We supply small garages and home mechanics who strip and rebuild car engines.
They need a wheeled engine stand that holds the engine by its gearbox face, turns it over for work, and takes little room between jobs.

1. Load: engines up to 450 kg, with the centre of mass 150 to 200 mm ahead of the bolting face. An engine may hang for weeks.
2. Turning: all the way round, with a positive lock in at least six evenly spaced positions. Locked, it must hold an engine whose centre of mass is 50 mm off the turning axis.
3. Effort: one person turns a balanced 200 kg engine with no more than 250 N.
4. Room: nothing within 400 mm of the turning axis may strike the stand or floor. Axis height 650 to 850 mm.
5. Engine fixing: four bolts, M10, M12, 3/8 or 7/16 inch. Patterns differ, so each fixing point must adjust by itself, at least 50 mm along and a quarter turn round. Parts up to 10 mm proud of the bolting face must touch nothing.
6. Moving: loaded, it rolls and steers on level concrete, can be braked, and does not tip on a 10 degree slope.
7. Storage: without tools, it goes into a bay 950 mm wide, 550 mm deep and 1,000 mm high. There it stands and rolls on its own, and stays up on a 5 degree slope.
8. Mass: 30 kg at most, for lifting into a van.
9. Surroundings: indoors, with oil, fuel and coolant spills.
10. Volume and cost: 3,000 a year, at a works cost of 90 euros or less, wheels included.
11. Maker: a steel fabricator with welding and powder coating. It cannot bore or drill a frame after welding, and can fund three sets of press tools at most.

---

**What the hanging engine asks**

I design for 4,400 N, the weight of 450 kg, acting 280 mm ahead of the mounting plate. The bolting face will be 65 mm ahead of that plate, so this covers a centre of mass 215 mm beyond the face. Three cases follow: the overhang bends the head and post, the base must keep the load between its wheels, and an engine 50 mm off axis puts 4,400 × 0.05 = 220 N·m on the lock.

**A base too long for its bay**

Open, the base runs about 810 mm from the rear wheels to the front bolts, against a bay 550 mm deep. A fixed base fails. A leg that slides back under the post still lies flat, about 580 mm long with its cross beam, and a leg that unbolts needs tools. Two hinged side legs would work, but need two pivots and two locks.

I choose an I-shaped base: a wide rear beam, and one central leg with a cross beam at its tip. The leg hinges up in front of the post and stands square to its channel. Its casters then reach about 34 mm beyond the channel's nose. Leaning back 11.5 degrees would save that depth, but the bay has room for it, and a leaning leg would strike lower arms left hanging.

Folded, the front casters are in the air, so a small third caster under the channel carries the front. Open, it hangs about 12 mm clear, so the four corner wheels take the engine.

**Locking the leg**

The leg lies in a U-shaped channel on an M12 pivot bolt, with a 12 mm lock pin 118 mm ahead. With the casters swung forward they push up with 1.8 kN, 572 mm from the pivot. The pin then takes 1,800 × 572 / 118 = 8.7 kN. Each end carries half of that across a 5 mm offset between leg wall and channel wall, which gives about 130 MPa in bending. The same pin locks the folded leg through two ears on the channel. An R-clip keeps it in.

**A post that stays out of the bolts' way**

The clamp bolts behind the turning plate sweep past the post. An upright post on the same foot would stand in their path, and moving the head forward would lengthen the overhang. Leaning the post back 6.5 degrees clears the bolt heads by about 8 mm and brings its top under the middle of the sleeve.

The post is 50 × 75 × 3 mm tube in S355, with the 75 mm side fore and aft. Under the sleeve it sees 4,400 × 355 / 14,100 = 111 MPa in bending. A slanted brace props it. Taking the post's foot as a hinge, the brace foot presses down with 4,400 × 293 / 102 = 12.6 kN. That calls for a 10 mm deck welded to both channel walls. Along the brace this is 14 kN, or about 157 MPa in the 18 × 5 mm left beside its holes, so the brace is S355 too.

**Turning and holding**

A worm gearbox would ease heavy engines and hold at any angle, but it adds a worm, a wheel and a housing to a 90 euro stand. I use a greased tube in a sleeve, a sliding bar and a drop-in pin.

The spindle is 60 mm across with a 4.5 mm wall. At the sleeve's mouth it sees 4,400 × 298 / 10,100 = 130 MPa. The sleeve's bore is 61 mm: nobody can bore it after welding, so the play must absorb shrinkage and powder.

Four cross-holes give eight positions. At 220 N·m the index pin carries 220 / 0.06 = 3.7 kN at each side, or 32 MPa in shear. The sleeve's holes are 13.5 mm for the 12 mm pin, because the loaded spindle leans.

**Reaching different engines**

Four 25 mm square arms each hang on an M14 bolt in a slot of the 12 mm plate. They slide 60 mm, swing, and are held by friction. The clamp bolts end 25.5 mm ahead of the arms, so welded stand-off tubes 40 mm long keep the engine 14.5 mm off them. Their 14 mm bore passes all four bolt sizes.

**Making 3,000 a year**

Post and leg share one tube, and both beams another of the same outside size with a 2 mm wall. All are sawn and drilled in jigs. A single tube would save cost and setting-up, but at 3 mm the rear beam would be idle steel: 1,500 × 295 / 14,100 is only 31 MPa beside its saddle. At 2 mm it is 1,500 × 295 / 9,800 = 45 MPa.

The thin wall needs help at the front casters' stems. One caster may have to carry 215 kg (point 6 below), and the rim of its head then presses up with 2,110 × 30 / 19 = 3.3 kN. Across the 46 mm between the beam's sides, I estimate 620 MPa in the bare wall. A 4 mm stem plate, welded under the beam at each caster, brings the peak down to about 140 MPa.

Two pieces earn press tools: the deep channel and the wheel forks, at 6,000 a year. The channel is S355MC and the forks are S235; both steels take a 5 mm inside radius in 5 mm plate. The saddle and the leg's bracket are laser-cut and bent once on a brake. Deck, brace, head plate and stem plates are flat laser work. Spindle, sleeve and arms are sawn and drilled; the stand-offs and bolt spacers are sawn and deburred, and the spacers zinc plated. The post's top is milled to seat the sleeve. The handle is sawn, chamfered and drilled.

The rear wheels are sand-cast iron, drafted from mid-tread, with reamed hubs. Iron takes no flat from weeks of standing and shrugs off oil. Pins and axle bushes are turned and zinc plated. The end plugs are moulded in HDPE and the grip in TPE. Steel frames are powder coated.

**Bought parts**

Two 75 mm braked swivel casters rated 150 kg, one 60 mm caster rated 100 kg, class 8.8 bolts with their nuts and washers, split rings, the R-clip, the index pin's keeper wire and an oil-proof warning label for the head.

**Order of assembly**

1. Weld and coat the post frame, the rear beam with its forks, the front beam with its stem plates, the leg with its bracket, the head and the arms.
2. Fit the rear wheels on their bushes and press in the rear beam's plugs, then bolt the post frame to the rear beam. Spacer tubes inside the beam keep the bolts from crushing it.
3. Fit the small caster.
4. Fit the front casters, reaching their nuts through the beam's open ends. Press in the plugs and bolt the beam to the leg.
5. Grease the spindle, slide it in, drop the index pin, bolt on the arms and stick the warning label on the head plate.
6. Hang the leg on its pivot, with the lock nut only snug. Fit the lock pin and clip.
7. Pass the handle through the spindle, then fit its grip and stop bolt.

**Check against the brief**

1. *Load:* to be tested, with a proof load of 1.5 times. The main sections of base, post and spindle work at 130 MPa or less and the brace at about 157. The arms, whose load depends on the engine's bolt pattern, are not worked out. Local peaks are higher: an estimated 190 MPa in the channel between deck and ears, 205 MPa in the post at the brace's tip, and 215 to 260 MPa at the head plate's upper slots. Under the proof load the channel's peak would pass yield in S235, and the plate's perhaps in S355. So the channel is S355MC (190 × 1.5 = 285 MPa) and the head plate S500MC (260 × 1.5 = 390 MPa). The arms must be worked out for the narrowest bolt pattern. The sleeve's ends will bed in slightly. Weeks of hanging are not shown to be safe: powder coat settles under the arms' clamp bolts and costs them grip, so that loss must be measured, and the joint faces masked if it is too great.
2. *Turning and lock:* eight positions, met. Holding 50 mm off axis is to be tested, as the arms rely on friction. The pinned head has about 1.5 degrees of play each way.
3. *Effort:* to be tested. With 200 kg on, the sleeve's reactions total 11.3 kN; × 0.15 friction × 30 mm gives 51 N·m, or 157 N with the handle slid out. Heavier engines need more, and an unbalanced one must be held when the pin is out. At 220 N·m that takes 220 / 0.325 = 677 N at the grip, less friction, too much for one person. So the head needs a warning label, which isn't in the model yet: sling such an engine from a hoist before drawing the pin, and shift it on its arms until it balances. A label stops no swing, so the buyer must be asked whether a hoist will do; if not, the spindle needs a brake.
4. *Room:* met. About 490 mm is free above the brace at the bolting face, and the axis is 767 mm high.
5. *Fixing:* met, with 60 mm of slide, more than a quarter turn, and 14.5 mm of clearance. A flywheel prouder than that over the clamp bolts must come off.
6. *Moving:* tipping met. The least angle is backwards, atan(249 / 827) = 17 degrees. Rolling and braking are to be tested. The floor must be level: with a front caster off the ground, a full load puts up to 1,950 N, or 199 kg, on the other, which is rated 150 kg, and can leave a slight twist in the frame. The channel's stress in that twist must be worked out, and the channel stiffened if it yields. The front casters must carry those 199 kg and the stand's own share: even with half its 31 kg, 199 + 16 = 215 kg. That is missed: they must be rated at least 250 kg, and a caster must be found whose stem and height suit the front beam.
7. *Storage:* size met, at about 847 × 499 × 890 mm with head and handle level. Doing it without tools is met. Lower arms set low for an engine would block a leg that leans back, and a spanner would have to move them first. So the leg folds square to its channel: its rearmost bolt heads stand 151 mm ahead of the rear axle, and the arms' stand-offs end at 105 mm. The depth leaves 51 mm of the bay for taller casters. Tipping back is estimated at atan(102 / 471) = 12 degrees, to be tested, as is rolling on the rear wheels and small caster.
8. *Mass:* missed, at 31.0 kg. The post's 3 mm tube would add 1.52 m × 1.8 kg/m = 2.7 kg in the beams, so they have a 2 mm wall; their two stem plates take back 0.14 kg. The last 1.0 kg, and the weight that the stronger casters add, must come out of other sections.
9. *Spills:* coating, plating and iron wheels serve this; to be tested.
10. *Cost:* not costed, which must be done before release. The shared tube, the pin lock and the few press tools serve it, but the thinner beams need a second tube, and the stronger casters and steels cost more.
11. *Maker:* met on drilling and press tools. Nothing is bored or drilled after welding, and there are two sets of press tools. The wheels' casting pattern and the moulds for plug and grip come on top; whether the maker can fund them is still to be asked.

**An engine could still fall or swing**

The model that follows lacks the stronger casters, the last saving in mass and the warning label, and its arms are not worked out. Release waits for all four, and for the other open points above.

design.py (build123d, millimetres) builds the pieces and their assembly, and ends with product, the parts list, where each made piece names the folder of its shop programs.

FILE: design.py
"""Folding engine stand, 450 kg, with a pin-indexed head. It stands folded."""
from math import asin, cos, degrees, radians, sqrt, tan

from build123d import *


# Stock
S235, S355, C45, IRON, HDPE, TPE = "mild steel S235", "structural steel S355", "steel C45", "cast iron", "HDPE", "TPE"
S355MC, S500MC = "high-yield steel S355MC", "high-yield steel S500MC"
TUBE_W, TUBE_H, TUBE_R = 50, 75, 5
TUBE_WALL, BEAM_WALL = 3, 2  # post and leg, then both beams
T = 5  # bent plate; its inside bend radius is the same
BOLT_HOLE, PIN_HOLE, AXLE_HOLE = 13, 12.5, 9

# Rear beam and wheels
REAR_L, TRACK = 840, 765
WHEEL_D, WHEEL_W, RIM_T = 76, 30, 5
HUB_D, HUB_L, WEB_T, WHEEL_BORE, CAST_DRAFT = 26, 34, 6, 14, 3
BUSH_D = WHEEL_BORE - 0.3
FORK_GAP, FORK_L, FORK_NOSE, FORK_PILOT, AXLE_DROP = 36, 50, 13, 8, 68
BASE_Z = WHEEL_D / 2 + AXLE_DROP
BEAM_Z, DECK_Z = BASE_Z + TUBE_H / 2, BASE_Z + TUBE_H + T

# Angles that take the beams: length, web, flange, pitch of the bolts through web and flange
ANGLE_L, ANGLE_FLANGE = 175, 52
SADDLE_WEB, SADDLE_WEB_PITCH, SADDLE_FLANGE_PITCH = 78, 104, 142
BRACKET_WEB, BRACKET_WEB_PITCH, BRACKET_FLANGE_PITCH = 75, 90, 128
SPACER_D, SPACER_HOLE = 18, 18.5  # spacers keep the bolts, at 60 Nm, from crushing the beams

# Channel and leg
CHANNEL_L, CHANNEL_GAP = 300, TUBE_W + 2
CHANNEL_W, CHANNEL_Y = CHANNEL_GAP + 2 * T, -TUBE_W / 2 - T
PIVOT_Y, PIVOT_Z = -196, BEAM_Z + T + 1
FOLD = 90  # the folded leg stands square to the channel, clear of arms left hanging
OPEN_OVERRUN, FOLDED_OVERRUN = 0.4, 2.3  # each stop lies this far past its lock hole; the welded deck needs more room
EAR_AT, NOSE_AT, EAR_W, EAR_R = 52, 118, 42, 17  # lock holes, from the pivot
LEG_L = 512
LEG_TAIL, TAIL_MITRE = 15, 16  # the mitre swings clear of the channel's floor and the deck
CLEAR_D, CLEAR_AT = 35, 83  # this hole clears the small caster's nut
FRONT_L, CASTER_PITCH = 682, 618
STEM_PLATE_L, STEM_PLATE_W, STEM_PLATE_T = 60, 40, 4  # spreads a front caster's load over the beam's thin wall
DECK_W, DECK_L = CHANNEL_GAP, 127  # its front edge stops the folded leg
DECK_T = 10  # it spreads the brace's thrust to both walls, and is half sunk between them

# Post and brace
POST_Y, POST_LEAN = -21, 6.5
BRACE_W, BRACE_LEAN, BRACE_Y = 35, 26.5, -123
BRACE_HOLE, BRACE_FIRST, BRACE_PITCH = 17, 28, 41
WIRE_HOLE, WIRE_DOWN = 3, 30  # takes the index pin's keeper wire, and vents the welded post

# Head: its origin is the middle of the plate's face
HEAD_Y, HEAD_Z, HEAD_TILT = -34, 767, 2
PLATE_W, PLATE_H, PLATE_T, PLATE_R = 245, 145, 12, 3
SLOT_W, SLOT_L, SLOT_X, UPPER_Z, LOWER_Z, SLOT_RISE = 15, 60, 47, 23, -35, 30
SPINDLE_D, SPINDLE_WALL, SPINDLE_L, SPINDLE_SET, SPINDLE_PLAY = 60, 4.5, 190, 3, 0.15
SLEEVE_D, SLEEVE_WALL, SLEEVE_L = 70, 4.5, 125
SLEEVE_AT = PLATE_T + 6  # room for the fillet weld behind the plate
NOTCH_DEPTH = 9
INDEX_AT, INDEX_STEPS = 94, 8  # number of index holes
SLEEVE_HOLE = 13.5  # the index pin leans with the loaded spindle
HANDLE_D, HANDLE_AT, HANDLE_RISE, HANDLE_OUT = 22, 169, 5, 240
HANDLE_WALL, HANDLE_L, HANDLE_CHAMFER = 2.5, 420, 1
HANDLE_HOLE, STOP_AT, STOP_HOLE = HANDLE_D + 1, 12, 6.5  # stop bolt
GRIP_L, GRIP_D, GRIP_NECK, GRIP_FLANGE, GRIP_LIP, GRIP_RIBS, GRIP_PITCH, GRIP_VENT = 102, 35, 29, 35, 7, 19, 4, 3
GRIP_BORE, GRIP_END = HANDLE_D - 1, 4  # the grip is stretched onto the handle
ARM, ARM_PITCH, ARM_END, ARM_HOLE = 25, 114, 18, 14.5
STANDOFF_D, STANDOFF_BORE, STANDOFF_L = 22, 14, 40
ARM_SET = [(56, 3), (39, -5), (49, 1), (55, -5)]  # each arm: along its slot, and turned from it

# Pins, rings and plugs
PIN_D, PIN_HEAD, EYE_D, EYE_IN, LOCK_HEAD, INDEX_HEAD = 12, 16, 5, 5.5, 15, 22
LOCK_L, INDEX_L, CLIP_AT, CLIP_HOLE = 76, 80, CHANNEL_W + 4, 3.5
LOCK_RING, INDEX_RING, CLIP_WIRE = (28, 2), (40, 3), 3
PIN_PULL, CLIP_PULL = 90, 40
PLUG_T = 3.5
PLUG_DEPTH, PLUG_WALL, PLUG_RIB, PLUG_PLAY, PLUG_BITE = 18, 1.3, 1.2, 0.6, 0.8

# Bought casters: wheel, its width, height, trail, swivel head, collar
BIG, SMALL = (75, 27, 102, 30, 50, 1), (60, 24, 94, 24, 52, 5)
SMALL_SWING, PEDAL_SWING, STEM_L = 130, 15, 25

# ISO 4014, 4017, 4032 and 7089: across flats, head, nut, washer bore, outside, thickness
ISO = {6: (10, 4, 5.2, 6.4, 12, 1.6), 8: (13, 5.3, 6.8, 8.4, 16, 1.6),
       12: (18, 7.5, 10.8, 13, 24, 2.5), 14: (21, 8.8, 12.8, 15, 28, 2.5)}

UP, DOWN = (Align.CENTER, Align.CENTER, Align.MIN), (Align.CENTER, Align.CENTER, Align.MAX)
TO_X, TO_Y = Rot(0, 90, 0), Rot(-90, 0, 0)  # these lay a piece's z along x and y
FROM_X, FROM_Y, FLIP = Rot(0, -90, 0), Rot(90, 0, 0), Rot(180, 0, 0)
SIDES = (-1, 1)

# Folded, the stand dips about its rear axle onto the small caster, and so bears a slope of 12 degrees before it tips back.
# Open, the front casters raise it nearly level, and the small caster hangs clear.
SMALL_Y = PIVOT_Y - CLEAR_AT
DIP = degrees(asin((SMALL[2] - BASE_Z) / (SMALL_Y + SMALL[3] * cos(radians(SMALL_SWING)))))
STAND = Pos(0, 0, WHEEL_D / 2) * Rot(DIP, 0, 0) * Pos(0, 0, -WHEEL_D / 2)
POST = STAND * Pos(0, POST_Y, DECK_Z) * Rot(-POST_LEAN, 0, 0)
HEAD = STAND * Pos(0, HEAD_Y, HEAD_Z) * Rot(-HEAD_TILT, 0, 0)
LEG = STAND * Pos(0, PIVOT_Y, PIVOT_Z)
OPEN_LEG = LEG * Rot(FOLD, 0, 0)
REAR = STAND * Pos(0, 0, BEAM_Z)
FRONT = LEG * Pos(0, -T, LEG_L + T + TUBE_W / 2) * Rot(0, 0, 180) * FROM_Y
CHANNEL = STAND * Pos(0, CHANNEL_Y, BASE_Z)
HANDLE = HEAD * Pos(0, HANDLE_AT, 0) * Rot(0, 90 - HANDLE_RISE, 0)
SLEEVE_ON_POST = POST.inverse() * HEAD
NOTCH_FLOOR = Plane(SLEEVE_ON_POST * Pos(0, 0, NOTCH_DEPTH - SLEEVE_D / 2))
POST_L = NOTCH_FLOOR.origin.dot(NOTCH_FLOOR.z_dir) / NOTCH_FLOOR.z_dir.Z
PIVOT, EAR, NOSE = [(CHANNEL.inverse() * place).position for place in (LEG, LEG * Pos(0, 0, EAR_AT), OPEN_LEG * Pos(0, 0, NOSE_AT))]
# Inner end of each slot in the plate, and the way it runs
SLOTS = [((-SLOT_X, UPPER_Z), 180 - SLOT_RISE), ((SLOT_X, UPPER_Z), SLOT_RISE), ((-SLOT_X, LOWER_Z), 180), ((SLOT_X, LOWER_Z), 0)]


def box_section(wall=TUBE_WALL):
    with BuildSketch() as section:
        RectangleRounded(TUBE_W, TUBE_H, TUBE_R)
        RectangleRounded(TUBE_W - 2 * wall, TUBE_H - 2 * wall, TUBE_R - wall, mode=Mode.SUBTRACT)
    return section.sketch


def round_tube(d, bore, length):
    with BuildPart() as tube:
        with BuildSketch():
            Circle(d / 2)
            Circle(bore / 2, mode=Mode.SUBTRACT)
        extrude(amount=length)
    return tube.part


def beam(length, level_pitch, upright_pitch):
    with BuildPart() as tube:
        with BuildSketch(Plane.YZ):
            add(box_section(BEAM_WALL))
        extrude(amount=length / 2, both=True)
        for side, pitch in ((Plane.XZ.offset(TUBE_W / 2), level_pitch), (Plane.XY.offset(TUBE_H / 2), upright_pitch)):
            with Locations(side), GridLocations(pitch, 0, 2, 1):
                CounterBoreHole(BOLT_HOLE / 2, SPACER_HOLE / 2, BEAM_WALL)
    return tube.part


def make_rear_beam():
    return beam(REAR_L, SADDLE_WEB_PITCH, SADDLE_FLANGE_PITCH)


def make_front_beam():
    with BuildPart() as tube:
        add(beam(FRONT_L, BRACKET_WEB_PITCH, BRACKET_FLANGE_PITCH))
        with Locations((0, 0, -TUBE_H / 2)), GridLocations(CASTER_PITCH, 0, 2, 1):
            Cylinder(BOLT_HOLE / 2, BEAM_WALL, align=UP, mode=Mode.SUBTRACT)
    return tube.part


def make_stem_plate():
    with BuildPart() as plate:
        Box(STEM_PLATE_L, STEM_PLATE_W, STEM_PLATE_T, align=UP)
        Hole(BOLT_HOLE / 2)
    return plate.part


def make_spacer(across):
    return round_tube(SPACER_D, BOLT_HOLE, across - BEAM_WALL)


def angle(web, web_pitch, flange_pitch):
    """A bent angle round the upper edge of a beam, drawn about that beam's middle."""
    y, z = -TUBE_W / 2, TUBE_H / 2
    with BuildPart() as plate:
        with BuildSketch(Plane.YZ):
            with BuildLine():
                FilletPolyline((y, z + T - web), (y, z), (y - T + ANGLE_FLANGE, z), radius=T)
                offset(amount=T, side=Side.LEFT, kind=Kind.INTERSECTION)
            make_face()
        extrude(amount=ANGLE_L / 2, both=True)
        with Locations(Plane.XZ), GridLocations(web_pitch, 0, 2, 1):
            Hole(BOLT_HOLE / 2)
        with GridLocations(flange_pitch, 0, 2, 1):
            Hole(BOLT_HOLE / 2)
    return plate.part


def make_saddle():
    return angle(SADDLE_WEB, SADDLE_WEB_PITCH, SADDLE_FLANGE_PITCH)


def make_leg_bracket():
    return angle(BRACKET_WEB, BRACKET_WEB_PITCH, BRACKET_FLANGE_PITCH)


def u_section(gap, height):
    with BuildSketch() as section:
        with Locations((0, height)):
            RectangleRounded(gap + 2 * T, 2 * height, 2 * T)
            RectangleRounded(gap, 2 * (height - T), T, mode=Mode.SUBTRACT)
        split(bisect_by=Plane.XZ.offset(-height))
    return section.sketch


def channel_wall():
    """Side view of the channel, with the ear that takes the lock pin."""
    with BuildSketch() as wall:
        Rectangle(CHANNEL_L, TUBE_H, align=(Align.MAX, Align.MIN))
        with Locations((EAR.Y, EAR.Z + EAR_R)):
            Rectangle(EAR_W, TUBE_H, align=(Align.CENTER, Align.MAX))
        fillet(wall.vertices().group_by(Axis.Y)[-1], EAR_R)
        fillet([v for v in wall.vertices() if abs(v.Y - TUBE_H) < 0.1 and -CHANNEL_L < v.X < 0], T / 2)
    return wall.sketch


def make_channel():
    with BuildPart() as channel:
        with BuildSketch(Plane.XZ):
            add(u_section(CHANNEL_GAP, EAR.Z + EAR_R + T))
        extrude(amount=CHANNEL_L)
        with BuildSketch(Plane.YZ):
            add(channel_wall())
        extrude(amount=CHANNEL_W, both=True, mode=Mode.INTERSECT)
        with Locations(*[Pos(hole) * TO_X for hole in (PIVOT, EAR, NOSE)]):
            Hole(PIN_HOLE / 2)
        with Locations((0, SMALL_Y - CHANNEL_Y)):
            Hole(BOLT_HOLE / 2)
    return channel.part


def make_deck():
    with BuildPart() as deck:
        Box(DECK_W, DECK_L, DECK_T, align=(Align.CENTER, Align.MAX, Align.MIN))
    return deck.part


def make_post():
    with BuildPart() as post:
        with BuildSketch(Plane.XY.offset(-TUBE_H)):
            add(box_section())
        extrude(amount=POST_L + 2 * TUBE_H)
        split(bisect_by=Plane(Rot(POST_LEAN, 0, 0)))
        split(bisect_by=NOTCH_FLOOR, keep=Keep.BOTTOM)
        with Locations(SLEEVE_ON_POST * TO_Y):
            Cylinder(SLEEVE_D / 2, SPINDLE_L, align=UP, mode=Mode.SUBTRACT)
        with Locations(Pos(0, 0, POST_L - WIRE_DOWN) * TO_X):
            Hole(WIRE_HOLE / 2)
    return post.part


def make_brace():
    """A strip from the deck to the post's face; x runs back and y up from the middle of its foot."""
    slope, post_slope = tan(radians(BRACE_LEAN)), tan(radians(POST_LEAN))
    half = BRACE_W / 2 / cos(radians(BRACE_LEAN))
    face = POST_Y - TUBE_H / 2 / cos(radians(POST_LEAN)) - BRACE_Y
    low, high = (face - half) / (slope - post_slope), (face + half - T / 2) / (slope - post_slope)
    with BuildPart() as brace:
        with BuildSketch():
            Polygon((-half, 0), (half, 0), (face + low * post_slope, low), (face + high * post_slope, high), (high * slope - half, high), align=None)
            with Locations(Rot(0, 0, -BRACE_LEAN) * Pos(0, BRACE_FIRST + BRACE_PITCH)), GridLocations(0, BRACE_PITCH, 1, 3):
                Circle(BRACE_HOLE / 2, mode=Mode.SUBTRACT)
        extrude(amount=T)
    return brace.part


def make_sleeve():
    with BuildPart() as sleeve:
        add(round_tube(SLEEVE_D, SLEEVE_D - 2 * SLEEVE_WALL, SLEEVE_L))
        with Locations(Pos(0, 0, INDEX_AT - SLEEVE_AT) * TO_Y):
            Hole(SLEEVE_HOLE / 2)
    return sleeve.part


def make_leg():
    with BuildPart() as leg:
        with BuildSketch(Plane.XY.offset(LEG_L)):
            add(box_section())
        extrude(amount=-LEG_L - TUBE_H)
        split(bisect_by=Plane(Pos(0, 0, -LEG_TAIL) * Rot(-TAIL_MITRE, 0, 0)))
        with Locations(*[Pos(0, 0, at) * TO_X for at in (0, EAR_AT, NOSE_AT)]):
            Hole(PIN_HOLE / 2)
        with Locations(Pos(0, -TUBE_H / 2, CLEAR_AT) * TO_Y):
            Cylinder(CLEAR_D / 2, TUBE_WALL, align=UP, mode=Mode.SUBTRACT)
    return leg.part


def fork_cheek():
    """Side view of a wheel fork, from its back to the nose round the axle."""
    tip = AXLE_DROP + FORK_NOSE * sqrt(2)
    side = tip - FORK_L / 2
    with BuildSketch() as cheek:
        Polygon((-FORK_L / 2, 0), (FORK_L / 2, 0), (FORK_L / 2, side), (0, tip), (-FORK_L / 2, side), align=None)
        fillet(cheek.vertices().sort_by(Axis.Y)[-1], FORK_NOSE)
    return cheek.sketch


def make_wheel_fork():
    with BuildPart() as fork:
        with BuildSketch(Plane.XZ):
            add(u_section(FORK_GAP, AXLE_DROP + 2 * FORK_NOSE))
        extrude(amount=FORK_L / 2, both=True)
        with BuildSketch(Plane.YZ):
            add(fork_cheek())
        extrude(amount=FORK_GAP, both=True, mode=Mode.INTERSECT)
        with Locations(Pos(0, 0, AXLE_DROP) * TO_X):
            Hole(AXLE_HOLE / 2)
        Hole(FORK_PILOT / 2)  # pilots the strip in its die
    return fork.part


def wheel(d, width, hub_l, bore, blend=fillet):
    """An iron wheel: rim, web and hub, drafted both ways from the middle of the tread."""
    r, draft = d / 2, tan(radians(CAST_DRAFT))
    rim, hub = r - RIM_T - width / 2 * draft, HUB_D / 2
    with BuildPart() as casting:
        with BuildSketch(Plane.XZ) as half:
            Polygon((0, 0), (r, 0), (r - width / 2 * draft, width / 2), (rim, width / 2), (rim - (width - WEB_T) / 2 * draft, WEB_T / 2),
                    (hub + (hub_l - WEB_T) / 2 * draft, WEB_T / 2), (hub, hub_l / 2), (0, hub_l / 2), align=None)
            blend(half.vertices().group_by(Axis.Y)[1], 3)
            chamfer([v for v in half.vertices() if abs(v.Y - width / 2) < 0.01], 1)
            mirror(about=Plane.XZ)
        revolve(axis=Axis.Z)
        if bore:
            Hole(bore / 2)
    return casting.part


def make_rear_wheel():
    return wheel(WHEEL_D, WHEEL_W, HUB_L, WHEEL_BORE)


def make_axle_bush():
    return round_tube(BUSH_D, AXLE_HOLE, FORK_GAP)


def make_head_plate():
    with BuildPart() as plate:
        with BuildSketch():
            RectangleRounded(PLATE_W, PLATE_H, PLATE_R)
            Circle(SPINDLE_D / 2 + SPINDLE_PLAY, mode=Mode.SUBTRACT)
            with Locations(*[Location(end, way) * Pos(SLOT_L / 2, 0) for end, way in SLOTS]):
                SlotCenterToCenter(SLOT_L, SLOT_W, mode=Mode.SUBTRACT)
        extrude(amount=-PLATE_T)
    return plate.part


def make_spindle():
    with BuildPart() as spindle:
        add(round_tube(SPINDLE_D, SPINDLE_D - 2 * SPINDLE_WALL, SPINDLE_L))
        with Locations(*[Pos(0, 0, INDEX_AT - SPINDLE_SET) * Rot(0, 0, 360 / INDEX_STEPS * i) * TO_Y for i in range(INDEX_STEPS // 2)]):
            Hole(PIN_HOLE / 2)
        with Locations(Pos(0, 0, HANDLE_AT - SPINDLE_SET) * Rot(0, 0, -HANDLE_RISE) * TO_X):
            Hole(HANDLE_HOLE / 2)
    return spindle.part


def make_arm():
    with BuildPart() as arm:
        with BuildSketch():
            with Locations((ARM_PITCH / 2, 0)):
                Rectangle(ARM_PITCH + 2 * ARM_END, ARM)
            Circle(ARM_HOLE / 2, mode=Mode.SUBTRACT)
            with Locations((ARM_PITCH, 0)):
                Circle(STANDOFF_BORE / 2, mode=Mode.SUBTRACT)
        extrude(amount=ARM)
    return arm.part


def make_standoff():
    return round_tube(STANDOFF_D, STANDOFF_BORE, STANDOFF_L)  # passes M10, M12, 3/8 and 7/16 inch engine bolts


def make_handle():
    with BuildPart() as handle:
        add(round_tube(HANDLE_D, HANDLE_D - 2 * HANDLE_WALL, HANDLE_L))
        chamfer(handle.edges().filter_by(GeomType.CIRCLE).group_by(SortBy.RADIUS)[-1], HANDLE_CHAMFER)
        with Locations(Pos(0, 0, STOP_AT) * TO_Y):
            Hole(STOP_HOLE / 2)
    return handle.part


def make_grip():
    flange, neck = GRIP_FLANGE / 2, GRIP_NECK / 2
    with BuildPart() as grip:
        with BuildSketch(Plane.XZ) as outline:
            with BuildLine():
                barrel = ThreePointArc((neck, GRIP_LIP), (GRIP_D / 2, GRIP_L / 2), (neck, GRIP_L - GRIP_LIP))
                Polyline(barrel @ 1, (flange, GRIP_L - GRIP_LIP + 1), (flange, GRIP_L), (0, GRIP_L), (0, 0), (flange, 0), (flange, GRIP_LIP - 1), barrel @ 0)
            make_face()
            fillet(outline.vertices().group_by(Axis.X)[-1], 2)
            with Locations(*[barrel @ (0.5 + (i - GRIP_RIBS / 2) * GRIP_PITCH / barrel.length) + (0.5, 0) for i in range(GRIP_RIBS + 1)]):
                RegularPolygon(1.1, 4, mode=Mode.SUBTRACT)
        revolve(axis=Axis.Z)
        Cylinder(GRIP_BORE / 2, GRIP_L - GRIP_END, align=UP, mode=Mode.SUBTRACT)
        Hole(GRIP_VENT / 2)  # lets the air out as the grip is pushed on
    return grip.part


def pin(head, length):
    """The shank points down from the shoulder; the ring's eye runs along y."""
    with BuildPart() as body:
        Cylinder(PIN_HEAD / 2, head, align=UP)
        Cylinder(PIN_D / 2, length, align=DOWN)
        chamfer(body.edges().sort_by(Axis.Z)[0], 2)
        chamfer(body.edges().sort_by(Axis.Z)[-1], 1)
        with Locations(Pos(0, 0, head - EYE_IN) * TO_Y):
            Hole(EYE_D / 2)
    return body.part


def make_index_pin():
    return pin(INDEX_HEAD, INDEX_L)


def make_lock_pin():
    with BuildPart() as body:
        add(pin(LOCK_HEAD, LOCK_L))
        with Locations(Pos(0, 0, -CLIP_AT) * TO_Y):
            Hole(CLIP_HOLE / 2)
    return body.part

def make_end_plug():
    """A flat cap on a thin, springy skirt whose ribs bite into the tube."""
    w, h, inset = TUBE_W - 2 * BEAM_WALL, TUBE_H - 2 * BEAM_WALL, PLUG_PLAY + PLUG_WALL
    with BuildPart() as plug:
        with BuildSketch():
            with GridLocations(0, h / 3, 1, 3):
                Rectangle(w + PLUG_BITE, PLUG_RIB)
            with GridLocations(w / 2, 0, 2, 1):
                Rectangle(PLUG_RIB, h + PLUG_BITE)
        extrude(amount=3 - PLUG_DEPTH, taper=0.6)
        chamfer(plug.edges().group_by(Axis.Z)[0].filter_by(lambda e: e.length < PLUG_RIB), PLUG_PLAY)
        with BuildSketch():
            RectangleRounded(TUBE_W, TUBE_H, TUBE_R)
        extrude(amount=PLUG_T, taper=2)
        fillet(plug.edges().group_by(Axis.Z)[-1], 1.5)
        with BuildSketch():
            RectangleRounded(w - 2 * PLUG_PLAY, h - 2 * PLUG_PLAY, TUBE_R)
        extrude(amount=-PLUG_DEPTH, taper=0.6)
        with BuildSketch(Plane.XY.offset(-PLUG_DEPTH)):
            RectangleRounded(w - 2 * inset, h - 2 * inset, TUBE_R - PLUG_WALL)
        hollow = extrude(amount=PLUG_DEPTH + PLUG_T - PLUG_WALL, taper=0.6, mode=Mode.PRIVATE)
        add(hollow.fillet(1, hollow.edges().group_by(Axis.Z)[-1]), mode=Mode.SUBTRACT)
    return plug.part


# Bought parts
def hexagon(flats, height):
    with BuildPart() as head:
        with BuildSketch():
            RegularPolygon(flats / 2, 6, major_radius=False)
        extrude(amount=height)
        with BuildSketch(Plane.XZ):
            edge = flats / 12
            Polygon((0, 0), (flats / 2, 0), (flats / 2 + edge, edge * 0.8), (flats / 2 + edge, height - edge * 0.8), (flats / 2, height), (0, height), align=None)
        revolve(axis=Axis.Z, mode=Mode.INTERSECT)
    return head.part


def make_bolt(d, length):
    with BuildPart() as bolt:
        add(hexagon(*ISO[d][:2]))
        Cylinder(d / 2, length, align=DOWN)
        chamfer(bolt.edges().sort_by(Axis.Z)[0], 0.6)
    return bolt.part


def make_nut(d, lock=False):
    flats, _, height = ISO[d][:3]
    with BuildPart() as nut:
        add(hexagon(flats, height))
        if lock:
            with Locations((0, 0, height)):
                Cone(0.47 * flats, 0.4 * flats, 0.3 * d, align=UP)
        Hole(d / 2)
    return nut.part


def make_washer(d):
    bore, outside, thickness = ISO[d][3:]
    return round_tube(outside, bore, thickness)


def make_ring(d, wire):
    # The two turns of a split ring are drawn as one
    with BuildPart() as ring:
        Torus((d - wire) / 2, wire / 2)
    return ring.part

def make_clip():
    """R-clip: the straight leg runs along y through the pin, the waved leg springs over it."""
    hug, flare = (PIN_D + CLIP_WIRE) / 2 - 0.2, 35
    with BuildPart() as clip:
        with BuildLine():
            seat = CenterArc((0, 0), hug, 220, -80)
            waist, tip = JernArc(seat @ 0, -(seat % 0), 3, -40 - flare), JernArc(seat @ 1, seat % 1, 3, 40 + flare)
            PolarLine(tip @ 1, 8, direction=tip % 1)
            back = PolarLine(waist @ 1, 18, direction=waist % 1)
            eye = JernArc(back @ 1, back % 1, -(back @ 1).X / (1 + cos(radians(flare))), 180 + flare)
            leg = Line((0, 22), eye @ 1)
        with BuildSketch(Plane(leg @ 0, z_dir=leg % 0)):
            Circle(CLIP_WIRE / 2)
        sweep()
    return clip.part


def make_caster_stem(d, width, height, trail, head, collar):
    """M12 stem with its collar, the two ball races, and the kingpin's head, which takes a spanner."""
    with BuildPart() as stem:
        with BuildSketch(Plane.XZ):
            with Locations((0, -collar)):
                Polygon((0, 0), (0, -13), (15, -13), (16, -9.2), (8, -9.2), (8, -6),
                        (head / 2 - 1, -6), (head / 2 - 2, -2), (head / 2 - 6, 0), align=None)
        revolve(axis=Axis.Z)
        with Locations((0, 0, -collar - 18)):
            add(hexagon(ISO[12][0], 5))
        Cylinder(head / 2 - 6, collar, align=DOWN)
        Cylinder(6, STEM_L, align=UP)
    return stem.part


def make_caster_fork(d, width, height, trail, head, collar, nut_side):
    """Pressed fork: a round crown that flows into two cheeks, with its axle bolt."""
    top, axle, half, wall, r = -collar - 6.1, d / 2 - height, width / 2 + 5, 2.5, head / 2
    with BuildPart() as fork:
        for inset, mode in ((0, Mode.ADD), (wall, Mode.SUBTRACT)):
            with BuildSketch(Plane.XY.offset(top - 6)) as crown:
                Circle(r - inset)
            with BuildSketch(Plane.XY.offset(top - 22)) as cheeks:
                with Locations((0, trail - 8)):
                    Ellipse(half - inset, 1.6 * head - inset)
            loft(mode=mode)
            extrude(crown.sketch, 6 - 1.2 * inset, mode=mode)
            extrude(cheeks.sketch, -height, mode=mode)
        with BuildSketch(Plane.YZ):
            Polygon((-head, top), (-head, top - 5), (9 - r, top - 5), (trail - 9, axle - 6), (trail + 11, axle),
                    (trail + 13, top - 24), (r - 4, top - 16), (r - 4, top - 5), (head, top - 5), (head, top), align=None)
            with Locations((trail, axle)):
                Circle(11)
        extrude(amount=head, both=True, mode=Mode.INTERSECT)
        Hole(8.1)
        with Locations(Pos(0, trail, axle) * Rot(0, 90 * nut_side, 0)):
            with Locations((0, 0, 2)):
                Cylinder(4, 2 * half + 16)
            with Locations((0, 0, half - 0.5)):
                add(hexagon(13, 7))
            with Locations((0, 0, -half - 8)):
                add(hexagon(13, 5))
    return fork.part


def make_caster_wheel(d, width, *_):
    return wheel(d, width, width + 3, 8.2, chamfer)


def make_brake_pedal():
    """See-saw pedal on the axle, with a tread at each end."""
    # The cam that jams the wheel, like the balls of the swivel, is left to the caster's maker
    with BuildPart() as pedal:
        with BuildSketch():
            Polygon((-10, -40), (-2, -40), (11, -8), (11, 8), (-2, 40), (-10, 40), align=None)
            Circle(4.1, mode=Mode.SUBTRACT)
        extrude(amount=2.5)
        with BuildSketch(Plane.YZ.offset(-10)):
            with Locations((-33, 7.5), (33, 7.5)):
                RectangleRounded(18, 15, 4)
        extrude(amount=2.5)
    return pedal.part


def ring_reach(d, wire):
    """From the eye of a pin to the middle of the ring that curves through it."""
    r = (d - wire) / 2
    return (r + sqrt(r ** 2 - (PIN_HEAD / 2) ** 2)) / 2


def way(place, *move):
    """A move along a place's own axes."""
    return tuple((place * Pos(*move)).position - place.position)


def joint(name, kind, on, place, along=(0, 0, 1), **more):
    return {"name": name, "type": kind, "on": on, "moves": name, "at": place.position, "axis": way(place, *along), **more}


def put(copies, place, *moves):
    return {"put": copies.split(", "), "path": [way(place, *move) for move in moves]}


def group(name, first, *steps):
    return {"group": name, "steps": [{"put": first.split(", ")}, *steps]}


if __name__ == "__main__":
    washer_t = ISO[12][5]
    # Where the heads of the frame bolts bear: two on the rear beam, then two on the front beam
    level = [REAR * Pos(s * SADDLE_WEB_PITCH / 2, TUBE_W / 2, 0) * TO_Y for s in SIDES] + [FRONT * Pos(s * BRACKET_WEB_PITCH / 2, TUBE_W / 2, 0) * TO_Y for s in SIDES]
    upright = [REAR * Pos(s * SADDLE_FLANGE_PITCH / 2, 0, TUBE_H / 2 + T) for s in SIDES] + [FRONT * Pos(s * BRACKET_FLANGE_PITCH / 2, 0, TUBE_H / 2 + T) for s in SIDES]
    pivot = LEG * Pos(CHANNEL_W / 2, 0, 0) * TO_X
    casters = [FRONT * Pos(-s * CASTER_PITCH / 2, 0, -TUBE_H / 2 - STEM_PLATE_T) * Rot(0, 0, 180) for s in SIDES]
    small = STAND * Pos(0, SMALL_Y, BASE_Z) * Rot(0, 0, SMALL_SWING)
    # Where the M12 washers lie
    seats = [p * Pos(0, 0, -TUBE_W - T) * FLIP for p in level] + [p * Pos(0, 0, -TUBE_H - T) * FLIP for p in upright]
    seats += [p * Pos(0, 0, STEM_PLATE_T + BEAM_WALL) for p in casters] + [small * Pos(0, 0, T), pivot * Pos(0, 0, -CHANNEL_W) * FLIP]
    axles = [STAND * Pos(s * TRACK / 2, 0, WHEEL_D / 2) * Rot(0, s * 90, 0) for s in SIDES]
    caster_axles = [p * Pos(0, c[3], c[0] / 2 - c[2]) * FROM_X for p, c in zip([*casters, small], (BIG, BIG, SMALL))]
    ends = [frame * Rot(0, 0, 90 - 90 * s) * Pos(length / 2, 0, 0) * TO_X * Rot(0, 0, 90) for frame, length in ((REAR, REAR_L), (FRONT, FRONT_L)) for s in SIDES]
    face = HEAD * FROM_Y
    slides = [face * Location(end, way) * Pos(along, 0) for (end, way), (along, _) in zip(SLOTS, ARM_SET)]
    arms = [p * Rot(0, 0, turn) for p, (_, turn) in zip(slides, ARM_SET)]
    lock = CHANNEL * Pos(EAR) * Pos(CHANNEL_W / 2, 0, 0) * TO_X
    index = HEAD * Pos(0, INDEX_AT, SLEEVE_D / 2) * Rot(0, 0, 90)
    stop = HANDLE * Pos(0, HANDLE_D / 2, HANDLE_OUT - HANDLE_L + STOP_AT) * TO_Y
    fork_side = FORK_GAP / 2 + T

    fork, rear_wheel, bush, plug, arm, standoff = make_wheel_fork(), make_rear_wheel(), make_axle_bush(), make_end_plug(), make_arm(), make_standoff()
    short_spacer, long_spacer, stem_plate = make_spacer(TUBE_W), make_spacer(TUBE_H), make_stem_plate()
    short_bolt, long_bolt, axle_bolt, arm_bolt = make_bolt(12, 80), make_bolt(12, 100), make_bolt(8, 60), make_bolt(14, 65)
    washer, nut, axle_washer, axle_nut, arm_washer, arm_nut = make_washer(12), make_nut(12, True), make_washer(8), make_nut(8, True), make_washer(14), make_nut(14)
    stem, caster_fork, caster_wheel, pedal = make_caster_stem(*BIG), make_caster_fork(*BIG, 1), make_caster_wheel(*BIG), make_brake_pedal()

    assembly = Compound(children=[
        CHANNEL * make_channel(),  # Channel-1
        REAR * make_saddle(),  # Saddle-1
        STAND * Pos(0, CHANNEL_Y, DECK_Z - DECK_T) * make_deck(),  # Deck-1
        POST * make_post(),  # Post-1
        STAND * Pos(-T / 2, BRACE_Y, DECK_Z) * TO_X * Rot(0, 0, 90) * make_brace(),  # Brace-1
        HEAD * Pos(0, SLEEVE_AT, 0) * TO_Y * make_sleeve(),  # Sleeve-1
        REAR * make_rear_beam(),  # Rear beam-1
        *[STAND * Pos(s * TRACK / 2, 0, BASE_Z) * FLIP * fork for s in SIDES],  # Wheel fork
        *[p * rear_wheel for p in axles],  # Rear wheel
        *[p * Pos(0, 0, -FORK_GAP / 2) * bush for p in axles],  # Axle bush
        *[p * Pos(0, 0, fork_side) * axle_bolt for p in axles],  # Axle bolt
        *[p * FLIP * Pos(0, 0, fork_side) * axle_washer for p in axles],  # Axle washer
        *[p * FLIP * Pos(0, 0, fork_side + ISO[8][5]) * axle_nut for p in axles],  # Axle nut
        LEG * make_leg(),  # Leg-1
        FRONT * make_leg_bracket(),  # Leg bracket-1
        FRONT * make_front_beam(),  # Front beam-1
        *[p * stem_plate for p in casters],  # Stem plate
        *[p * plug for p in ends],  # End plug
        *[p * Pos(0, 0, -TUBE_W) * short_spacer for p in level],  # Short spacer
        *[p * Pos(0, 0, -T) * FLIP * long_spacer for p in upright],  # Long spacer
        *[p * short_bolt for p in level],  # Short bolt
        *[p * long_bolt for p in upright],  # Long bolt
        pivot * make_bolt(12, 90),  # Pivot bolt-1
        *[p * washer for p in seats],  # Washer
        *[p * Pos(0, 0, washer_t) * nut for p in seats],  # Nut
        *[p * stem for p in casters],  # Caster stem
        *[p * caster_fork for p in casters],  # Caster fork
        *[p * caster_wheel for p in caster_axles[:2]],  # Caster wheel
        *[p * Pos(0, 0, BIG[1] / 2 + 5.2) * Rot(0, 0, -PEDAL_SWING) * pedal for p in caster_axles[:2]],  # Brake pedal
        small * make_caster_stem(*SMALL),  # Small caster stem-1
        small * make_caster_fork(*SMALL, -1),  # Small caster fork-1
        caster_axles[2] * make_caster_wheel(*SMALL),  # Small caster wheel-1
        lock * make_lock_pin(),  # Lock pin-1
        lock * Pos(ring_reach(*LOCK_RING), 0, LOCK_HEAD - EYE_IN) * make_ring(*LOCK_RING),  # Lock ring-1
        lock * Pos(0, 0, -CLIP_AT) * Rot(0, 180, 0) * make_clip(),  # Clip-1
        face * make_head_plate(),  # Head plate-1
        HEAD * Pos(0, SPINDLE_SET, 0) * TO_Y * make_spindle(),  # Spindle-1
        *[p * arm for p in arms],  # Arm
        *[p * Pos(ARM_PITCH, 0, ARM) * standoff for p in arms],  # Standoff
        *[p * Pos(0, 0, -PLATE_T - ISO[14][5]) * FLIP * arm_bolt for p in slides],  # Arm bolt
        *[p * Pos(0, 0, -PLATE_T) * FLIP * arm_washer for p in slides],  # Slot washer
        *[p * Pos(0, 0, ARM) * arm_washer for p in slides],  # Arm washer
        *[p * Pos(0, 0, ARM + ISO[14][5]) * arm_nut for p in slides],  # Arm nut
        index * make_index_pin(),  # Index pin-1
        index * Pos(0, 0, INDEX_HEAD - EYE_IN + ring_reach(*INDEX_RING)) * TO_X * make_ring(*INDEX_RING),  # Index ring-1
        HANDLE * Pos(0, 0, HANDLE_OUT - HANDLE_L) * make_handle(),  # Handle-1
        HANDLE * Pos(0, 0, HANDLE_OUT + GRIP_END - GRIP_L) * make_grip(),  # Grip-1
        stop * make_bolt(6, 30),  # Stop bolt-1
        stop * Pos(0, 0, -HANDLE_D) * FLIP * make_nut(6, True),  # Stop nut-1
    ])

    BLUE, BLACK, PLATED = "#0082cc paint", "#1c1a1a paint", "zinc steel"
    made = {"Channel": (S355MC, BLUE), "Saddle": (S235, BLUE), "Deck": (S235, BLUE), "Post": (S355, BLUE), "Brace": (S355, BLUE), "Sleeve": (S355, BLUE),
            "Rear beam": (S355, BLUE), "Wheel fork": (S235, BLUE), "Leg": (S355, BLUE), "Leg bracket": (S235, BLUE), "Stem plate": (S235, BLUE), "Front beam": (S355, BLUE),
            "Head plate": (S500MC, BLACK), "Spindle": (S355, BLACK), "Arm": (S355, BLACK), "Standoff": (S235, BLACK), "Handle": (S355, BLACK),
            "Rear wheel": (IRON, "#302e2c paint"), "Axle bush": (S235, PLATED), "Lock pin": (C45, PLATED), "Index pin": (C45, PLATED),
            "Short spacer": (S355, PLATED), "Long spacer": (S355, PLATED), "Grip": (TPE, "#2c2c2c plastic")}
    # Bolts are class 8.8. The lock nuts of pivot and stop bolt are only run up snug, so that they crush nothing.
    standard = {"Short bolt": "ISO4017 M12x80", "Long bolt": "ISO4017 M12x100", "Washer": "ISO7089 M12", "Nut": "ISO7040 M12",
                "Axle bolt": "ISO4017 M8x60", "Axle washer": "ISO7089 M8", "Axle nut": "ISO7040 M8", "Stop bolt": "ISO4017 M6x30", "Stop nut": "ISO7040 M6",
                "Arm bolt": "ISO4017 M14x65", "Slot washer": "ISO7089 M14", "Arm washer": "ISO7089 M14", "Arm nut": "ISO4032 M14"}
    braked = {"bought": "swivel caster 75 mm, iron wheel, side brake, M12 stem, 150 kg", "material": "steel", "finish": PLATED}
    plain = {**braked, "bought": "swivel caster 60 mm, iron wheel, M12 stem, 100 kg"}
    iron = {"material": "cast iron", "finish": "#302e2c paint"}
    wire = {"material": "spring steel", "finish": PLATED}

    def m12(tip, end):
        return {"threads": [{"male": True, "d": 12, "pitch": 1.75, "from": [0, 0, tip], "to": [0, 0, end]}]}

    def nut_steps(i, *aside):
        return [put(f"{part}-{i}", seats[i - 1], (0, 0, 30), *aside) for part in ("Washer", "Nut")]

    def bolt_steps(i):
        return [put(f"Short bolt-{i}", level[i - 1], (0, 0, 90)), *nut_steps(i), put(f"Long bolt-{i}", upright[i - 1], (0, 0, 110)), *nut_steps(4 + i)]

    def rise(leg):
        """How far the frame rocks back when the front casters stand on the floor."""
        axle = (LEG * Rot(leg, 0, 0) * LEG.inverse() * caster_axles[0]).position
        return round(degrees((axle.Z - BIG[0] / 2) / axle.Y), 3)

    # Lock pin and clip come right out, and the hand carries them from the ears to the nose
    carried = 12
    carry = CHANNEL * Pos((EAR + NOSE) / 2 + Vector(1, 0, 0).cross(NOSE - EAR) / 2 / tan(radians(carried / 2)))
    clip_out = {"clip.slide": CLIP_PULL}
    pins_out = {**clip_out, "lock pin.slide": PIN_PULL}
    raised = {**pins_out, "frame": rise(FOLD + OPEN_OVERRUN)}
    opened = {**pins_out, "frame": rise(FOLD), "leg": FOLD}
    beam_parts = ("End plug", "Short spacer", "Long spacer", "Short bolt", "Long bolt")
    swings = [(-219, 56), (-52, 237), (-51, 246), (-225, 54)]  # from one side of the arm above or below round to its other side
    wire_hole = SLEEVE_ON_POST.inverse() * Pos(TUBE_W / 2, 0, POST_L - WIRE_DOWN)

    product = {
        "name": "Folding engine stand",
        "yearly": 3000,
        "pieces": {
            **{name: {"folder": name.lower().replace(" ", "_"), "material": m, "finish": f} for name, (m, f) in made.items()},
            "End plug": {"folder": "end_plug", "material": HDPE, "finish": "black plastic", "flexible": True},
            **{name: {"bought": size} for name, size in standard.items()},
            "Pivot bolt": {"bought": "hexagon bolt with plain shank, ISO 4014 M12 x 90", "material": "steel", "finish": PLATED, **m12(-90, -60)},
            "Caster stem": {**braked, **m12(STEM_L, 0)}, "Caster fork": braked, "Caster wheel": {**braked, **iron}, "Brake pedal": braked,
            "Small caster stem": {**plain, **m12(STEM_L, 0)}, "Small caster fork": plain, "Small caster wheel": {**plain, **iron},
            "Lock ring": {"bought": "split ring 28 x 2", **wire}, "Index ring": {"bought": "split ring 40 x 3", **wire}, "Clip": {"bought": "R-clip 3 x 60", **wire, "flexible": True},
        },
        "bodies": {
            "rear wheel 1": ["Rear wheel-1"],
            "frame": [*[f"{part}-1" for part in ("Channel", "Saddle", "Deck", "Post", "Brace", "Sleeve", "Rear beam", "Pivot bolt", "Small caster stem")],
                      *[f"{part}-{i}" for part in ("Wheel fork", "Axle bush", "Axle bolt", "Axle washer", "Axle nut", *beam_parts) for i in (1, 2)],
                      *[f"{part}-{i}" for part in ("Washer", "Nut") for i in (1, 2, 5, 6, 11, 12)]],
            "leg": ["Leg-1", "Leg bracket-1", "Front beam-1", "Stem plate-1", "Stem plate-2", "Caster stem-1", "Caster stem-2",
                    *[f"{part}-{i}" for part in beam_parts for i in (3, 4)],
                    *[f"{part}-{i}" for part in ("Washer", "Nut") for i in (3, 4, 7, 8, 9, 10)]],
            "clip": ["Clip-1"], "lock pin": ["Lock pin-1", "Lock ring-1"], "index pin": ["Index pin-1", "Index ring-1"],
            "head": ["Head plate-1", "Spindle-1"], "handle": ["Handle-1", "Grip-1", "Stop bolt-1", "Stop nut-1"],
            **{f"arm {i}": [f"{part}-{i}" for part in ("Arm", "Standoff", "Arm bolt", "Slot washer", "Arm washer", "Arm nut")] for i in (1, 2, 3, 4)},
            **{f"{part.lower()} {i}": [f"{part}-{i}"] for part in ("Caster fork", "Caster wheel", "Brake pedal") for i in (1, 2)},
            "rear wheel 2": ["Rear wheel-2"], "small fork": ["Small caster fork-1"], "small wheel": ["Small caster wheel-1"],
        },
        "joins": [
            # MIG fillet welds, made before coating; the spindle is welded on both faces of its plate. The beads are not drawn
            *[[f"{a}-1", f"{b}-1", "weld"] for a, b in (
                ("Channel", "Saddle"), ("Channel", "Deck"), ("Deck", "Post"), ("Saddle", "Post"), ("Brace", "Deck"), ("Brace", "Post"),
                ("Sleeve", "Post"), ("Leg", "Leg bracket"), ("Spindle", "Head plate"))],
            *[[f"Wheel fork-{i}", "Rear beam-1", "weld"] for i in (1, 2)],
            *[[f"Stem plate-{i}", "Front beam-1", "weld"] for i in (1, 2)],
            *[[f"Standoff-{i}", f"Arm-{i}", "weld"] for i in (1, 2, 3, 4)],
            *[[f"End plug-{i}", "Rear beam-1" if i < 3 else "Front beam-1", "press"] for i in (1, 2, 3, 4)],
            ["Grip-1", "Handle-1", "press"], ["Lock ring-1", "Lock pin-1", "linked"], ["Index ring-1", "Index pin-1", "linked"],
        ],
        "joints": [
            # The hand rocks the frame back until the open leg lies on its stop and the lock holes meet. The floor ends this move.
            joint("frame", "hinge", "rear wheel 1", axles[0], range=[0, raised["frame"]], holds_by="hand"),
            joint("clip", "turn-slide", "frame", carry, (0, -1, 0), about=(1, 0, 0), range={"slide": [0, CLIP_PULL], "turn": [0, carried]}, loose=True, after=clip_out),
            joint("lock pin", "turn-slide", "frame", carry, (1, 0, 0), range={"slide": [0, PIN_PULL], "turn": [0, carried]}, loose=True, after=pins_out),
            joint("leg", "hinge", "frame", pivot, range=[-FOLDED_OVERRUN, FOLD + OPEN_OVERRUN], after=raised, holds_by=["Lock pin-1", "Leg-1"]),
            joint("index pin", "slide", "frame", index, range=[0, PIN_PULL], comes_out=True),
            # Unpinned, the greased spindle can also slide, between the weld behind the plate and the handle
            joint("head", "hinge", "frame", HEAD, (0, 1, 0), after={**opened, "index pin": PIN_PULL}, holds_by=["Index pin-1", "Spindle-1"]),
            # The handle slides between grip and stop bolt, and can also roll in its holes
            joint("handle", "slide", "head", HANDLE, range=[-112, 132], holds_by="hand"),
            # An arm moves once its nut is slackened, and holds by friction at 100 Nm; the nut has no joint of its own
            *[joint(f"arm {i}", "turn-slide", "head", p, (1, 0, 0), about=way(p, 0, 0, 1), range={"slide": [-at, SLOT_L - at], "turn": swing},
                    after=opened, holds_by=[f"Arm-{i}", "Head plate-1"]) for i, (p, (at, _), swing) in enumerate(zip(slides, ARM_SET, swings), 1)],
            joint("rear wheel 2", "hinge", "frame", axles[1]),
            *[joint(f"caster fork {i}", "hinge", "leg", p) for i, p in enumerate(casters, 1)],
            *[joint(f"caster wheel {i}", "hinge", f"caster fork {i}", caster_axles[i - 1]) for i in (1, 2)],
            *[joint(f"brake pedal {i}", "hinge", f"caster fork {i}", caster_axles[i - 1], range=[0, 2 * PEDAL_SWING], holds_by=[f"Brake pedal-{i}", f"Caster fork-{i}"]) for i in (1, 2)],
            joint("small fork", "hinge", "frame", small), joint("small wheel", "hinge", "small fork", caster_axles[2]),
        ],
        "stops": [{"joint": "leg", "at": -FOLDED_OVERRUN, "between": ["Leg-1", "Deck-1"]}, {"joint": "leg", "at": FOLD + OPEN_OVERRUN, "between": ["Leg-1", "Channel-1"]}],

        # The index pin's keeper wire passes through the post and ends in a crimped ferrule
        # It hangs free, with slack for the pin's whole pull; two points on the frame give it its shape
        "cables": [{"d": 1.2, "finish": PLATED, "through": [[body, (HEAD * place).position, way(HEAD, *heading)] for body, place, heading in (
            ("index pin", Pos(PIN_HEAD / 2, INDEX_AT, SLEEVE_D / 2 + INDEX_HEAD - EYE_IN), (1, 0, 0.5)), ("frame", Pos(39, INDEX_AT - 10, 10), (0, -0.3, -1)),
            ("frame", Pos(39, INDEX_AT - 35, -110), (0, 1, 0)), ("frame", wire_hole, (-1, 0, 0)))]}],
        "bends": [["Clip-1", "Lock pin-1"]],  # the pin springs the waved leg aside as the clip goes on and off

        "order": [
            group("post frame", "Channel-1", put("Saddle-1", STAND, (0, 30, 0)), put("Deck-1", STAND, (0, 0, 50)), put("Post-1", POST, (0, 0, 50)),
                  put("Brace-1", STAND, (0, -30, 60)), put("Sleeve-1", HEAD, (0, 0, 50))),
            group("leg weldment", "Leg-1", put("Leg bracket-1", LEG, (0, 0, 30))),
            group("head", "Head plate-1", put("Spindle-1", HEAD, (0, 30, 0))),
            *[group(f"arm {i}", f"Arm-{i}", put(f"Standoff-{i}", face, (0, 0, 30))) for i in (1, 2, 3, 4)],
            *[group(f"wheel {i}", f"Rear wheel-{i}", put(f"Axle bush-{i}", p, (0, 0, 45))) for i, p in enumerate(axles, 1)],
            group("lock pin", "Lock pin-1", {"put": ["Lock ring-1"], "in_place": "threaded"}),
            group("index pin", "Index pin-1", {"put": ["Index ring-1"], "in_place": "threaded"}),
            group("front", "Front beam-1",
                  put("Stem plate-1, Stem plate-2", FRONT, (0, 0, -40)),
                  *[step for i in (1, 2) for step in (
                      put(f"Caster stem-{i}, Caster fork-{i}, Caster wheel-{i}, Brake pedal-{i}", FRONT, (0, 0, -40)),
                      *nut_steps(8 + i, (70 * SIDES[i - 1], 0, 0)))],
                  *[put(f"End plug-{i}", ends[i - 1], (0, 0, 30)) for i in (3, 4)],
                  put("Short spacer-3, Short spacer-4", FRONT, (0, -60, 0)), put("Long spacer-3, Long spacer-4", FRONT, (0, 0, 80)),
                  put("@leg weldment", FRONT, (0, -70, 70)),
                  *bolt_steps(3), *bolt_steps(4)),
            {"put": ["Rear beam-1"]},
            put("Wheel fork-1, Wheel fork-2", STAND, (0, 0, -30)),
            *[step for i, p in enumerate(axles, 1) for step in (
                put(f"@wheel {i}", STAND, (0, -80, 0)), put(f"Axle bolt-{i}", p, (0, 0, 70)), put(f"Axle washer-{i}", p, (0, 0, -20)),
                put(f"Axle nut-{i}", p, (0, 0, -20)), put(f"End plug-{i}", ends[i - 1], (0, 0, 30)))],
            put("Short spacer-1, Short spacer-2", REAR, (0, -60, 0)), put("Long spacer-1, Long spacer-2", REAR, (0, 0, 80)),
            put("@post frame", STAND, (0, -90, 90)),
            *bolt_steps(1), *bolt_steps(2),
            put("Small caster stem-1, Small caster fork-1, Small caster wheel-1", STAND, (0, 0, -40)), *nut_steps(11),
            put("@head", HEAD, (0, -200, 0)), put("@index pin", index, (0, 0, 90)),
            *[step for i in (1, 2, 3, 4) for step in (
                *[put(f"{part}-{i}", face, (0, 0, -70)) for part in ("Slot washer", "Arm bolt")],
                *[put(f"{part}{i}", face, (0, 0, 60)) for part in ("@arm ", "Arm washer-", "Arm nut-")])],
            put("@front", STAND, (0, -60, 0), (0, -150, 150)),
            put("Pivot bolt-1", pivot, (0, 0, 100)), *nut_steps(12),
            put("@lock pin", lock, (0, 0, 90)), put("Clip-1", STAND, (0, -40, 0)),
            put("Handle-1", HANDLE, (0, 0, 230)), put("Grip-1", HANDLE, (0, 0, 110)),
            put("Stop bolt-1", stop, (0, 0, 40)), put("Stop nut-1", stop, (0, 0, -20)),
        ],
        "show": [
            {"move": clip_out, "seconds": 0.3}, {"move": {"lock pin.slide": PIN_PULL}, "seconds": 0.4}, {"move": {"leg": FOLD, "frame": rise(FOLD)}, "seconds": 1.5},
            {"move": {"lock pin.turn": carried, "clip.turn": carried}, "seconds": 0.4}, {"move": {"lock pin.slide": 0}, "seconds": 0.4}, {"move": {"clip.slide": 0}, "seconds": 0.3},
            {"move": {"index pin": PIN_PULL}, "seconds": 0.5}, {"move": {"head": 180}, "seconds": 1.8}, {"move": {"index pin": 0}, "seconds": 0.5},
        ],
        "spec": {"grams": 31000, "loads": [{"on": "Grip-1", "newtons": 250, "way": [0, 0, -1]}]},
        # Rated 450 kg with the leg down and pinned, 280 mm ahead of the plate. The engine ties the arms into one frame,
        # so its weight is put on the four clamp bolts
        "carries": [{"on": [f"Arm bolt-{i}" for i in (1, 2, 3, 4)], "newtons": 4400}],
    }
